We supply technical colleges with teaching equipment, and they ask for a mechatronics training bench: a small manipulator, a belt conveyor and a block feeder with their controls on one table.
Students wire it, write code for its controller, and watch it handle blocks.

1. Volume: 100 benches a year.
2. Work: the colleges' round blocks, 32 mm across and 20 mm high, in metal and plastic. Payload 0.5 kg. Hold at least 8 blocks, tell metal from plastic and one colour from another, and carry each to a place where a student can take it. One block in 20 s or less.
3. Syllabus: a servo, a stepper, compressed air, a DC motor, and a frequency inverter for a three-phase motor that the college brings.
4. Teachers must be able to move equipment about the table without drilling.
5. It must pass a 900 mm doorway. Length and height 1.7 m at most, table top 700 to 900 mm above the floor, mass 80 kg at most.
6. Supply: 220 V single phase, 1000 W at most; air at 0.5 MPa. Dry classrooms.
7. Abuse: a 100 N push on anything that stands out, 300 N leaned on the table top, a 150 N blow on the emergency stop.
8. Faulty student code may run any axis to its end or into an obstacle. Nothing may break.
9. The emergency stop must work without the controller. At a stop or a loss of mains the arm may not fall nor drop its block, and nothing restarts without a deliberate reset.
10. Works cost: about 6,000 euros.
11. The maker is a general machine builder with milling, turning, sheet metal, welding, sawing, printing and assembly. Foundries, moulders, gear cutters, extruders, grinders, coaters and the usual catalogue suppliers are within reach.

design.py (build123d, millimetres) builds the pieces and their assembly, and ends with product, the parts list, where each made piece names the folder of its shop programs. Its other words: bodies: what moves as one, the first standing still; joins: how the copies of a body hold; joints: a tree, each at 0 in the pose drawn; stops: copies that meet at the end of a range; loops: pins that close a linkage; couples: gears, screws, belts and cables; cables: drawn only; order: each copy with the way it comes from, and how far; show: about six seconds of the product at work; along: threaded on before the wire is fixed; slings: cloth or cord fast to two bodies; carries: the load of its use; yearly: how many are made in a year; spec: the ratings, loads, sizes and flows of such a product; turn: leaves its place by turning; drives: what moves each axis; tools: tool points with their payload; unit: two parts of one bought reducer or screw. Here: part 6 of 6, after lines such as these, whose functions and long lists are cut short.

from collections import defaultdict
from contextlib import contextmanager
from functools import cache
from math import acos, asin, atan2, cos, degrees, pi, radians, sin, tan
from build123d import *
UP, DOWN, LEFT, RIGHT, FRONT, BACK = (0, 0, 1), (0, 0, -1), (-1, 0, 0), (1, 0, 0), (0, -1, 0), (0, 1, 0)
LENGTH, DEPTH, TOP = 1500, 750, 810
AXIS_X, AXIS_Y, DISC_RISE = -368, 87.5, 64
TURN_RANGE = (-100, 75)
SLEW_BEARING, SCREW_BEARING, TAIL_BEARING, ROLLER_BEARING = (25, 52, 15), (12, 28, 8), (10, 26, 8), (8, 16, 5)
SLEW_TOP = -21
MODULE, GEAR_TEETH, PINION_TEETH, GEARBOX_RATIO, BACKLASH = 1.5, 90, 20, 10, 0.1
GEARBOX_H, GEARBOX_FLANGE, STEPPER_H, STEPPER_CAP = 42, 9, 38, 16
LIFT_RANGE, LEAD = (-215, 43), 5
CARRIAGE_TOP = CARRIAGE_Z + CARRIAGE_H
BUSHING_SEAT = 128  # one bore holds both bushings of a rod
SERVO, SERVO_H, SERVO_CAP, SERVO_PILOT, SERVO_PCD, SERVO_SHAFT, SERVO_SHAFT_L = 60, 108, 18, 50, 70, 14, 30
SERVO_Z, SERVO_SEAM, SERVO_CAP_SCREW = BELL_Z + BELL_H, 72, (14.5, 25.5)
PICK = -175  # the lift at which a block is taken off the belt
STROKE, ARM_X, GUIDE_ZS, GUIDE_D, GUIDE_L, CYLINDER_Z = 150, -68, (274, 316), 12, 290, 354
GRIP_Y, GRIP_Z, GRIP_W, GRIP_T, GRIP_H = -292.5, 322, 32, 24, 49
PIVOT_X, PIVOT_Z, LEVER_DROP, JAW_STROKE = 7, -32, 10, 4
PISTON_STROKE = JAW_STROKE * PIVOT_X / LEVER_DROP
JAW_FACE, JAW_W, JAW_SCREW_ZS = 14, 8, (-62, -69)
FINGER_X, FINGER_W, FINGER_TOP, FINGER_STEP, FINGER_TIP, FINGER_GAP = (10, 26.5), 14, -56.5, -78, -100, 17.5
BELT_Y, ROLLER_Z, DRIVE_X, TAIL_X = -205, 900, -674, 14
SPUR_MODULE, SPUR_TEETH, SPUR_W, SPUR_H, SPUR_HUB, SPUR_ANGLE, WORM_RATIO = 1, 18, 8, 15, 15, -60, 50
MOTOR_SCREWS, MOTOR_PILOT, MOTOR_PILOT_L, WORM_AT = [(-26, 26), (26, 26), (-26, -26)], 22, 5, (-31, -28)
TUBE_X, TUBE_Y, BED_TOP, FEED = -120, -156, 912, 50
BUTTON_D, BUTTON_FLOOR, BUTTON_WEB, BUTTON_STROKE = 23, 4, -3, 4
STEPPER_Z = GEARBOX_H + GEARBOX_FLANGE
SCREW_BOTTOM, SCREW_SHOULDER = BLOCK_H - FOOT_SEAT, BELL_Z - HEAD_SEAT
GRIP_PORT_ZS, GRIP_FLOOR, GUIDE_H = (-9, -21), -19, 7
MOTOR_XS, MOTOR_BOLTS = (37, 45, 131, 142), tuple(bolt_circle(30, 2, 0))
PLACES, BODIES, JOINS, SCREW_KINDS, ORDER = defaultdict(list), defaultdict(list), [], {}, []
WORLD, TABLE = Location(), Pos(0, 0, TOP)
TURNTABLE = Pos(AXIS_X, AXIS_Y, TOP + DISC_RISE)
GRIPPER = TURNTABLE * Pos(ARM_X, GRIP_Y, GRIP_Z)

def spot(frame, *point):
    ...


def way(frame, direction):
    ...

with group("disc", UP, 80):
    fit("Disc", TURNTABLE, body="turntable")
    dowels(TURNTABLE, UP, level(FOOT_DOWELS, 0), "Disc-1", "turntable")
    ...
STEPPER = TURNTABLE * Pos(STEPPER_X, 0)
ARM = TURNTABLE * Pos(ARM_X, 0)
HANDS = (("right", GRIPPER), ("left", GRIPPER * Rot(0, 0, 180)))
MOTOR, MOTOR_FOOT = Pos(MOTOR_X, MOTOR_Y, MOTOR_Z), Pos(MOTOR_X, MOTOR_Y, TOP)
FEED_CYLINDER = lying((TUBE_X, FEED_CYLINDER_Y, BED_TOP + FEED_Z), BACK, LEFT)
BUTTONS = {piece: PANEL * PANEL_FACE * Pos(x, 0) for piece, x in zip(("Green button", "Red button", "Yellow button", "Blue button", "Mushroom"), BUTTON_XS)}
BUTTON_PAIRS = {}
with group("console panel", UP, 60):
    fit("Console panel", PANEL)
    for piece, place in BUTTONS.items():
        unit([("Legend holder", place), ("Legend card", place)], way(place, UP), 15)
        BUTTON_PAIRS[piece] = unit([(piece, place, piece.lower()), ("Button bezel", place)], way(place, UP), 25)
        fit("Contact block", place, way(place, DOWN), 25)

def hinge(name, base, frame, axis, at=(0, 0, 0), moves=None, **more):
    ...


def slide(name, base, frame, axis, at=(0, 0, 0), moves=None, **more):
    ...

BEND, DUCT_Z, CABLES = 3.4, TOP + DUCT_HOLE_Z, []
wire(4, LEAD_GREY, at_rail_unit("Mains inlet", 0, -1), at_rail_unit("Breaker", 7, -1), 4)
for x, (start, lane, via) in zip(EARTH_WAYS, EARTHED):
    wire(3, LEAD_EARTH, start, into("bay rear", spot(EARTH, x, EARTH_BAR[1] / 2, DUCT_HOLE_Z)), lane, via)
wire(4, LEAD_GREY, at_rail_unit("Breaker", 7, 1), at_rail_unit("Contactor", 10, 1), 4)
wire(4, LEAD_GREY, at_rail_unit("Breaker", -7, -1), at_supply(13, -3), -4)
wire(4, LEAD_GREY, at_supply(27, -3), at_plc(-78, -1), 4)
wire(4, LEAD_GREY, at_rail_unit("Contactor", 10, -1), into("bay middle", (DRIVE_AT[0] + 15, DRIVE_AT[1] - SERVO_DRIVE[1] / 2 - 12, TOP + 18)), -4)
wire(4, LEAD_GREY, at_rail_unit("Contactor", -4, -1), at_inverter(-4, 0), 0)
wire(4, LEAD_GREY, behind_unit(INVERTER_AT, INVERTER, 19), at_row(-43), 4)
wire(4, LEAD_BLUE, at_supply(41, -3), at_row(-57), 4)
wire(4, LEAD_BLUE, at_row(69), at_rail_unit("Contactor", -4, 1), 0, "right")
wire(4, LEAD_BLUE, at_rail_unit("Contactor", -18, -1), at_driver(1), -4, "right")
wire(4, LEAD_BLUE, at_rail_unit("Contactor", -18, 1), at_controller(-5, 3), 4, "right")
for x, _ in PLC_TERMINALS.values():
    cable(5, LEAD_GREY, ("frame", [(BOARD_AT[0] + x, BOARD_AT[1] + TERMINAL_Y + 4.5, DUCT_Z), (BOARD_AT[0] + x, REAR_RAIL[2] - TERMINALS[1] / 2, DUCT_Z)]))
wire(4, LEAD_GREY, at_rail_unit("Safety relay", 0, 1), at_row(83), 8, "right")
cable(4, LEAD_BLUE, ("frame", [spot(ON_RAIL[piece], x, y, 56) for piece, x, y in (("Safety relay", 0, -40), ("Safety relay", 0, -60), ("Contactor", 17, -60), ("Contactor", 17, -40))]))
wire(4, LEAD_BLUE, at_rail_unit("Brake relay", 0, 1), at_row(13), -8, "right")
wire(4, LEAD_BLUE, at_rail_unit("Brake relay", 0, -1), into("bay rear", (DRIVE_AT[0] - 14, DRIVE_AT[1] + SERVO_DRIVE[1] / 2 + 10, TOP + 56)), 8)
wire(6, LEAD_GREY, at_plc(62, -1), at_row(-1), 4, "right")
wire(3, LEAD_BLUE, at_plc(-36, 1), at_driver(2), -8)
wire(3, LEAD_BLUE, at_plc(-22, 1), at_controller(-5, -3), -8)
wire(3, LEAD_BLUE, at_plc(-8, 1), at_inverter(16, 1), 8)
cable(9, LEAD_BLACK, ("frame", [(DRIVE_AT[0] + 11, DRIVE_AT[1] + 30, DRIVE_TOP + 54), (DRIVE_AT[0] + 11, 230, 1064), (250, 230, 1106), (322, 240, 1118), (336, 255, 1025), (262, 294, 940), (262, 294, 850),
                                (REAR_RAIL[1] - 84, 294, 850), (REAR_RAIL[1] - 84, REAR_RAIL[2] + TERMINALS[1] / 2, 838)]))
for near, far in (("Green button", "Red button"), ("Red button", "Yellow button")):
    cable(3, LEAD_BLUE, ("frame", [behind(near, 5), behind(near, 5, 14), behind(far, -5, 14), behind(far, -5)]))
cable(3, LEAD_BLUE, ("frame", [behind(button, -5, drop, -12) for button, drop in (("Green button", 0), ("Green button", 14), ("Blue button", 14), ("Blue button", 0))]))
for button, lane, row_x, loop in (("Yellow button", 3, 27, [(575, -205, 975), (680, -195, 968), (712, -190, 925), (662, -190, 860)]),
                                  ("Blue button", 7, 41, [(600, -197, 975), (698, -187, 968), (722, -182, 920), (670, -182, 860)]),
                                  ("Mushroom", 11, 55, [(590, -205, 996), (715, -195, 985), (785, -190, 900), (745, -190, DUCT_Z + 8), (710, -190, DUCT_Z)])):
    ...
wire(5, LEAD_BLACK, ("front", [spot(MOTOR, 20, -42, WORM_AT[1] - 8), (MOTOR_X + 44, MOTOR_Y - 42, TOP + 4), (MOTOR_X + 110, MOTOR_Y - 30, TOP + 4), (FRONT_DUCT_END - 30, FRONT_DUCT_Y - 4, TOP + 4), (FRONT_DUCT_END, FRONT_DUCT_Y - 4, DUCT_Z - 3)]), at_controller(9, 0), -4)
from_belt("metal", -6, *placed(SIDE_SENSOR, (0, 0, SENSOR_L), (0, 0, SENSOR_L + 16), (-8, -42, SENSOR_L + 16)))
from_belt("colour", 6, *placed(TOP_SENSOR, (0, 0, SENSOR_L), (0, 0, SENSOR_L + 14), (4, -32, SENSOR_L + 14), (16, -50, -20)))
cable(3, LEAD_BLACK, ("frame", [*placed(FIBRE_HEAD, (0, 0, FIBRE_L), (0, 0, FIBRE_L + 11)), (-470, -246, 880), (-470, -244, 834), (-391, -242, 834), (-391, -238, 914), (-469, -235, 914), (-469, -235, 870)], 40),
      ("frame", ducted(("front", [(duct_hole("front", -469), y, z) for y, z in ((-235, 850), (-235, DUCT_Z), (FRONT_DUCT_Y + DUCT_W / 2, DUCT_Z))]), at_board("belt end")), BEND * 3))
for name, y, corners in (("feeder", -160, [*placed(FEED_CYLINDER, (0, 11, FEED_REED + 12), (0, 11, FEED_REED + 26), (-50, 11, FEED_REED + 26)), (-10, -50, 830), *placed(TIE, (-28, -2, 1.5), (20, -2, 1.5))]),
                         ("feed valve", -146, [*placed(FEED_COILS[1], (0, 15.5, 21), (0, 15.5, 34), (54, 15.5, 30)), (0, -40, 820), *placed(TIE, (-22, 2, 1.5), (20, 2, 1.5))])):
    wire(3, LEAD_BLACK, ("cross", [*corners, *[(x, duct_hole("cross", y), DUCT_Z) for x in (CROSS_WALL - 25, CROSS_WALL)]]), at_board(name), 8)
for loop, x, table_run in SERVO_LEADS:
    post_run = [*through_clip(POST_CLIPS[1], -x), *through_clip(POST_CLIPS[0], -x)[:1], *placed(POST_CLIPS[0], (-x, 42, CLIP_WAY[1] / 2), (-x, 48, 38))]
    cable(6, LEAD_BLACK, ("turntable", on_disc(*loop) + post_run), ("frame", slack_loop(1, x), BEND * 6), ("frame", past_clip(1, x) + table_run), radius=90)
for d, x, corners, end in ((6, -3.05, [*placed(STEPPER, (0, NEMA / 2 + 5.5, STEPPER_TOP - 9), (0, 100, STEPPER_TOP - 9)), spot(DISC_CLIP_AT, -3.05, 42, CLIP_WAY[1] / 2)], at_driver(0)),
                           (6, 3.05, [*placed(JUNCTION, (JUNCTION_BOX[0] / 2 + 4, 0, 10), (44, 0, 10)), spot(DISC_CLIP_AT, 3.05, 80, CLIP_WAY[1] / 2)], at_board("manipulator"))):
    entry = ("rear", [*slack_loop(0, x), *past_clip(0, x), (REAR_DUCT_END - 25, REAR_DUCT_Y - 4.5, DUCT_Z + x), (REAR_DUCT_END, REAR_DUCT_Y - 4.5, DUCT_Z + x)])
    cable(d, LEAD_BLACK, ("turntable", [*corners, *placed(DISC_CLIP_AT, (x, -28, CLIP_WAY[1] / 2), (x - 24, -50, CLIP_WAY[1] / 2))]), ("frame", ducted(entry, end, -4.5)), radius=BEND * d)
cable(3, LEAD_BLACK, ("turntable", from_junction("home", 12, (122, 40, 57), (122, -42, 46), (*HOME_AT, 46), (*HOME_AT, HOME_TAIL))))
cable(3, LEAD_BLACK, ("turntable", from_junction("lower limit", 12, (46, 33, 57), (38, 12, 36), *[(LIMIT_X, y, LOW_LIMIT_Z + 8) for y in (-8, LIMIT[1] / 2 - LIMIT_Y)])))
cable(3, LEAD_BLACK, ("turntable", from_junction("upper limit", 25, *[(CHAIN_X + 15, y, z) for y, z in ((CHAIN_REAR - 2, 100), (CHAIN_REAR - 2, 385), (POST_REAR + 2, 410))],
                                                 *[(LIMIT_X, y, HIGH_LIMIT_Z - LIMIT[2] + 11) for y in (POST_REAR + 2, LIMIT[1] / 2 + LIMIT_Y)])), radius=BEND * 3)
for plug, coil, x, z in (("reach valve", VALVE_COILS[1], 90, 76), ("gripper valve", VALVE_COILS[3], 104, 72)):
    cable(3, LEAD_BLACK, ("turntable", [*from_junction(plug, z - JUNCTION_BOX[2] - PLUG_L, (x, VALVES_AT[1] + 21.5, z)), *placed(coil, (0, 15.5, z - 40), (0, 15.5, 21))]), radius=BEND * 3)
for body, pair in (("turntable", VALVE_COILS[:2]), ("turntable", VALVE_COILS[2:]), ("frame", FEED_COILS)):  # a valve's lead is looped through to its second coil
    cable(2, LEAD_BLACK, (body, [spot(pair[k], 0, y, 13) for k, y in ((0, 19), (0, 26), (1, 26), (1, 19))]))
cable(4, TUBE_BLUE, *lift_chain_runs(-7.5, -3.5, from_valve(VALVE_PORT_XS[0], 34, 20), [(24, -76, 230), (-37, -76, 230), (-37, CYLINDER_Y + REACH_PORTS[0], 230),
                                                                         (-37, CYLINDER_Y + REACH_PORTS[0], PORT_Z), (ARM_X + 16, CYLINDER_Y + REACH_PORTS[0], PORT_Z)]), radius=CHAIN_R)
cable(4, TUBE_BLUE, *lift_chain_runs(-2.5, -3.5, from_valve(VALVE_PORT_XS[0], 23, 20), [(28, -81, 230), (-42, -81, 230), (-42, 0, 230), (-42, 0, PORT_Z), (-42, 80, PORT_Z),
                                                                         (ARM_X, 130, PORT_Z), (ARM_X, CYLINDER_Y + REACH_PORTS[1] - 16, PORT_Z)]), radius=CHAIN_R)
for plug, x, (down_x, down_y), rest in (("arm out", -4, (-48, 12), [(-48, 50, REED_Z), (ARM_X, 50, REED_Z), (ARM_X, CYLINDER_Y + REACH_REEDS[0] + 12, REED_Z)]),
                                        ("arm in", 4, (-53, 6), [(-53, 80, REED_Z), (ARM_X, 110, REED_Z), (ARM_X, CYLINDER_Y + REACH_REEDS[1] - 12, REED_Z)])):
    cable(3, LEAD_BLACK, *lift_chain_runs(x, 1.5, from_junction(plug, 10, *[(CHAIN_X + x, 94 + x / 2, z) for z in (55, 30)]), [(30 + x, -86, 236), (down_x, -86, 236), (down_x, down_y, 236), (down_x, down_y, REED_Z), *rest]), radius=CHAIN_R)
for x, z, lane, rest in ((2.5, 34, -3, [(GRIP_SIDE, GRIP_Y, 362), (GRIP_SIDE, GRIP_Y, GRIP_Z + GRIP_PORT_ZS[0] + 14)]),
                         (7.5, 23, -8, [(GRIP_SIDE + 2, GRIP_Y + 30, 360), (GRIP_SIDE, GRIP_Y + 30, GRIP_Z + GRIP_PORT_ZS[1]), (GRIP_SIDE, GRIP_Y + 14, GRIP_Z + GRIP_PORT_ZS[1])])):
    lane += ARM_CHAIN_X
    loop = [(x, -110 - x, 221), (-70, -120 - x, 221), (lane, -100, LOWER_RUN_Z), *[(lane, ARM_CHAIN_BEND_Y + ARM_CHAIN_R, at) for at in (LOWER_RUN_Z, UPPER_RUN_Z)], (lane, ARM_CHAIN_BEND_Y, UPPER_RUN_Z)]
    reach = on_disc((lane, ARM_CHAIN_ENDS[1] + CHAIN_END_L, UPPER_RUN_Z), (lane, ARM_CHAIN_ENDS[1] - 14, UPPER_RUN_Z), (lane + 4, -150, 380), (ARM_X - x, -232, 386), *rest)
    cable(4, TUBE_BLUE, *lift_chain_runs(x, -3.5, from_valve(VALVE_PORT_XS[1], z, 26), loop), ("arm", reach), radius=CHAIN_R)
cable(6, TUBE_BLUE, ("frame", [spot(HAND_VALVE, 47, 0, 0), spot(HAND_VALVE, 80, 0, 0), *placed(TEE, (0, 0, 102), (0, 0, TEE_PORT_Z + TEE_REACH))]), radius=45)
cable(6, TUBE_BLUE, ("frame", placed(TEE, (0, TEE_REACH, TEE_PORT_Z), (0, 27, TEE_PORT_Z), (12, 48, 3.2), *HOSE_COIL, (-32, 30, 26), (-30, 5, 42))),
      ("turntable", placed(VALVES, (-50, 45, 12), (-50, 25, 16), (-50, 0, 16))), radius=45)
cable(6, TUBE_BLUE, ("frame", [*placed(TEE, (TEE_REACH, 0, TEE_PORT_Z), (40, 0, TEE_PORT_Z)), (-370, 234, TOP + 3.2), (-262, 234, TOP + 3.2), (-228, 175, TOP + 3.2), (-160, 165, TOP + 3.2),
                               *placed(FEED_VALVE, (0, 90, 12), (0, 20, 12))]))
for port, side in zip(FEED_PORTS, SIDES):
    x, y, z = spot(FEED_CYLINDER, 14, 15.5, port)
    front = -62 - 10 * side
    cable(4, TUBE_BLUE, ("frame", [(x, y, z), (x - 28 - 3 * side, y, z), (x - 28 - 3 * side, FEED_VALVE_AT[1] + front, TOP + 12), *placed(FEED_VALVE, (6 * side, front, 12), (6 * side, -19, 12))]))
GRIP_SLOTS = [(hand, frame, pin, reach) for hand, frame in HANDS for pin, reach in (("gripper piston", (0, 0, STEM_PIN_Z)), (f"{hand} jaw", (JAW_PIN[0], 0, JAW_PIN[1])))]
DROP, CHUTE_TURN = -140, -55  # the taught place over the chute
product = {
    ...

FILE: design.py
    "joints": [
        hinge("turn", "frame", TURNTABLE, UP, (0, 0, SLEW_TOP - SLEW_BEARING[2]), "turntable", range=list(TURN_RANGE)),
        hinge("pinion", "turntable", STEPPER, UP, (0, 0, 8)),
        hinge("stepper rotor", "turntable", STEPPER, UP, (0, 0, STEPPER_Z + STEPPER_H / 2)),
        slide("lift", "turntable", TURNTABLE, UP, (0, 0, CARRIAGE_TOP - BUSHING_SEAT / 2), "carriage", range=list(LIFT_RANGE)),
        hinge("lift screw", "turntable", TURNTABLE, UP, (0, 0, SCREW_SHOULDER + SCREW_BEARING[2])),
        slide("reach", "carriage", ARM, FRONT, (0, 0, GUIDE_ZS[1]), "arm", range=[-STROKE, 0]),
        slide("grip", "arm", GRIPPER, UP, (0, 0, GRIP_FLOOR), "gripper piston", range=[0, PISTON_STROKE]),
        *[hinge(f"{hand} lever", "arm", frame, BACK, (PIVOT_X, 0, PIVOT_Z)) for hand, frame in HANDS],
        *[slide(f"{hand} jaw", "arm", frame, LEFT, (JAW_FACE, 0, -GRIP_H - 2)) for hand, frame in HANDS],
        hinge("conveyor", "frame", WORLD, FRONT, (DRIVE_X, BELT_Y, ROLLER_Z), "drive roller"),
        hinge("tail roller", "frame", WORLD, FRONT, (TAIL_X, BELT_Y, ROLLER_Z)),
        hinge("worm wheel", "frame", MOTOR, FRONT),
        hinge("armature", "frame", MOTOR, RIGHT, (MOTOR_XS[1], *WORM_AT)),
        slide("feed", "frame", FEED_CYLINDER, DOWN, moves="pusher", range=[0, FEED]),
        *[slide(piece.lower(), "frame", place, DOWN, range=[0, BUTTON_STROKE], holds_by=BUTTON_PAIRS[piece]) for piece, place in BUTTONS.items()],
    ],
    "stops": [
        {"joint": "turn", "at": TURN_RANGE[0], "between": [DOG, "Stop sleeve-1"]}, {"joint": "turn", "at": TURN_RANGE[1], "between": [DOG, "Stop sleeve-2"]},
        {"joint": "lift", "at": LIFT_RANGE[0], "between": ["Carriage-1", "Buffer-1"]}, {"joint": "lift", "at": LIFT_RANGE[1], "between": ["Ball nut-1", "Buffer-2"]},
        *[{"joint": "reach", "at": at, "between": ["Reach piston-1", "Reach cylinder-1"]} for at in (-STROKE, 0)],
        *[{"joint": "feed", "at": at, "between": ["Feed piston-1", "Feed cylinder-1"]} for at in (0, FEED)],
        {"joint": "grip", "at": 0, "between": ["Gripper piston-1", "Gripper body-1"]}, {"joint": "grip", "at": PISTON_STROKE, "between": ["Gripper piston-1", "Gripper plug-1"]},
        *[{"joint": piece.lower(), "at": at, "between": pair} for piece, pair in BUTTON_PAIRS.items() for at in (0, BUTTON_STROKE)],
    ],
    "loops": [{"between": [f"{hand} lever", pin], "type": "slot", "at": spot(frame, *at), "axis": way(frame, BACK),
               "along": way(frame, (Vector(at) - Vector(PIVOT_X, 0, PIVOT_Z)).normalized())} for hand, frame, pin, at in GRIP_SLOTS],
    "couples": [
        {"follows": "pinion", "drive": "turn", "ratio": GEAR_TEETH / PINION_TEETH, "between": ["Pinion-1", "Fixed gear-1"]},
        {"follows": "stepper rotor", "drive": "pinion", "ratio": GEARBOX_RATIO, "between": ["Stepper rotor-1", "Gearbox output-1"], "unit": True},
        {"follows": "lift screw", "drive": "lift", "ratio": -360 / LEAD, "between": ["Ball screw-1", "Ball nut-1"], "unit": True},
        {"follows": "worm wheel", "drive": "conveyor", "ratio": -1, "between": ["Conveyor gear-2", "Conveyor gear-1"]},
        {"follows": "armature", "drive": "worm wheel", "ratio": WORM_RATIO, "between": ["Armature-1", "Worm wheel-1"], "unit": True},
        {"follows": "tail roller", "drive": "conveyor", "between": ["Tail roller-1", "Drive roller-1"], "belt": "Belt-1"},
    ],
    # A cable chain is fast to two bodies and folds between them; its links aren't jointed one by one
    "slings": [["Lift chain-1", "turntable", "carriage"], ["Reach chain-1", "carriage", "arm"]],
    # Turn: 0.75 N m running and 1.2 holding, x 45 x 0.83. Lift: 0.64 and 1.9 N m on a 5 lead, x 0.9. Air: 0.5 MPa rated, 0.55 peak; the gripper's 86 N give 30 N a finger.
    # The servo drive's own, locked settings limit the downward torque to 25%: with the arm's weight 230 N, or 540 N on a reach bushing and 165 MPa in the rods.
    # They also limit the upward torque to 35%, or 200 N on the gripper, and the lift to 100 mm/s. The stepper's driver is set to half current, which leaves 22 N m holding.
    # The figures below are what the motors could give without these settings.
    "drives": [
        {"joint": "turn", "by": ["Stepper stator-1", "Stepper rotor-1"], "rated": 28, "peak": 44, "speed": 60},
        {"joint": "lift", "by": ["Servo stator-1", "Servo rotor-1"], "rated": 720, "peak": 2160, "speed": 250, "brake": True},
        {"joint": "reach", "by": ["Reach cylinder-1", "Reach piston-1"], "rated": 130, "peak": 145, "speed": 200},
        {"joint": "grip", "by": ["Gripper body-1", "Gripper piston-1"], "rated": 86, "peak": 95, "speed": 20},
        {"joint": "conveyor", "by": ["Motor can-1", "Armature-1"], "rated": 1.5, "peak": 3, "speed": 360},
        {"joint": "feed", "by": ["Feed cylinder-1", "Feed piston-1"], "rated": 33, "peak": 36, "speed": 100},
    ],
    "tools": [{"on": "Gripper body-1", "at": spot(GRIPPER, 0, 0, FINGER_TIP + 5), "payload_kg": 0.5}],
    # Mains, 220 V under 1 kVA: inlet > residual-current breaker 6 A > 24 V supply and PLC; breaker > contactor > servo drive and inverter. A cable of several cores is drawn as one
    # Earth: inlet, which clamps the front rail > earth bar > supply, PLC, servo drive, inverter and the rear rail's earth terminal; the servo and its column by the earth core of its power cable.
    # The serrated slot nuts of bar and rails, and the serrated washers of the planks' screws, pierce the anodising and bond the whole top. The console carries 24 V only.
    # 24 V 10 A: supply > terminal row, fused 8 A (motors), 2 A (stop circuit, brake, coils) and 1 A (sensors, buttons). Motors: terminal row > contactor > stepper driver and DC controller.
    # Its peak is 7 A: stepper 1.5, conveyor 4, six coils 0.6, brake 0.3, sensors and lamps 0.25, contactor and relays 0.35.
    # Servo, 1.5 A and 4.5 A peak: servo drive, 6 mm power cable; encoder: 6 mm cable to the drive; PLC, safe torque off and both limit switches > the drive's inputs: 9 mm cable from the terminal row.
    # Brake, 24 V 0.3 A: safety relay > terminal row > brake relay, which the drive's brake output works > two-core lead to the motor plug > two cores of the power cable.
    # Stepper, 3 A, set to 1.5 A: driver 4.2 A, 6 mm cable; conveyor motor, 1.6 A and 4 A peak: DC controller 5 A, 5 mm cable. Each takes a 3 mm control line from the PLC, as does the inverter,
    # whose output ends on shrouded terminals of the row for the three-phase motor of its exercises.
    # Home sensor, two limit switches, two reed switches and two valves: 3 mm leads > M8 plugs > junction box > 6 mm multicore > sensor board > terminal row > PLC.
    # Three belt sensors, the feeder's reed switch and its valve: a lead each > sensor board. Buttons: 7 mm cables > terminal row > PLC.
    # Stop: the mushroom's two NC contacts > safety relay, which only the yellow button resets. With no help from the PLC it opens the contactor, takes off the servo's torque, lets the brake fall
    # and cuts the supply of all valve coils: reach and feed are vented and can be pushed back, and the gripper's valve stays as it is, so a block stays gripped. A loss of power does the same.
    # Air, 0.5 MPa: air unit > hand valve > tee > 6 mm tubes > valves > 4 mm tubes > throttles > cylinders.
    # The throttles meter the air in: after a stop, reach and feed start vented, with no back pressure to brake them.
    "cables": CABLES,
    "order": ORDER,
    "show": [
        {"move": {"green button": BUTTON_STROKE}, "seconds": 0.2},
        {"move": {"green button": 0, "feed": FEED}, "seconds": 0.5},
        {"move": {"conveyor": 500, "feed": 0, "lift": PICK}, "seconds": 1.8},
        {"move": {"grip": 0.75 * PISTON_STROKE}, "seconds": 0.3},
        {"move": {"lift": 0, "reach": -STROKE}, "seconds": 1.8},
        {"move": {"turn": CHUTE_TURN, "reach": 0}, "seconds": 1.1},
        {"move": {"lift": DROP}, "seconds": 1.5},
        {"move": {"grip": 0}, "seconds": 0.3},
        {"move": {"lift": 0}, "seconds": 1.5},
        {"move": {"turn": 0}, "seconds": 1},
    ],
    "carries": [{"on": ["Plank-3"], "newtons": 300}],
    "spec": {"size": [LENGTH, DEPTH, TOP + DISC_RISE + SERVO_Z + SERVO_H], "grams": 67000, "volts": 220, "watts": 1000,
             "loads": [{"on": copy, "newtons": 100, "way": list(toward)} for copy, toward in (
                 ("Gripper body-1", RIGHT), ("Servo stator-1", RIGHT), ("Chain post-1", BACK), ("Air unit-1", BACK), ("Colour sensor-1", FRONT), ("Magazine tube-1", BACK), ("Chute tray-1", DOWN))]
             + [{"on": "Mushroom-1", "newtons": 150, "way": way(BUTTONS["Mushroom"], DOWN)}]},
}
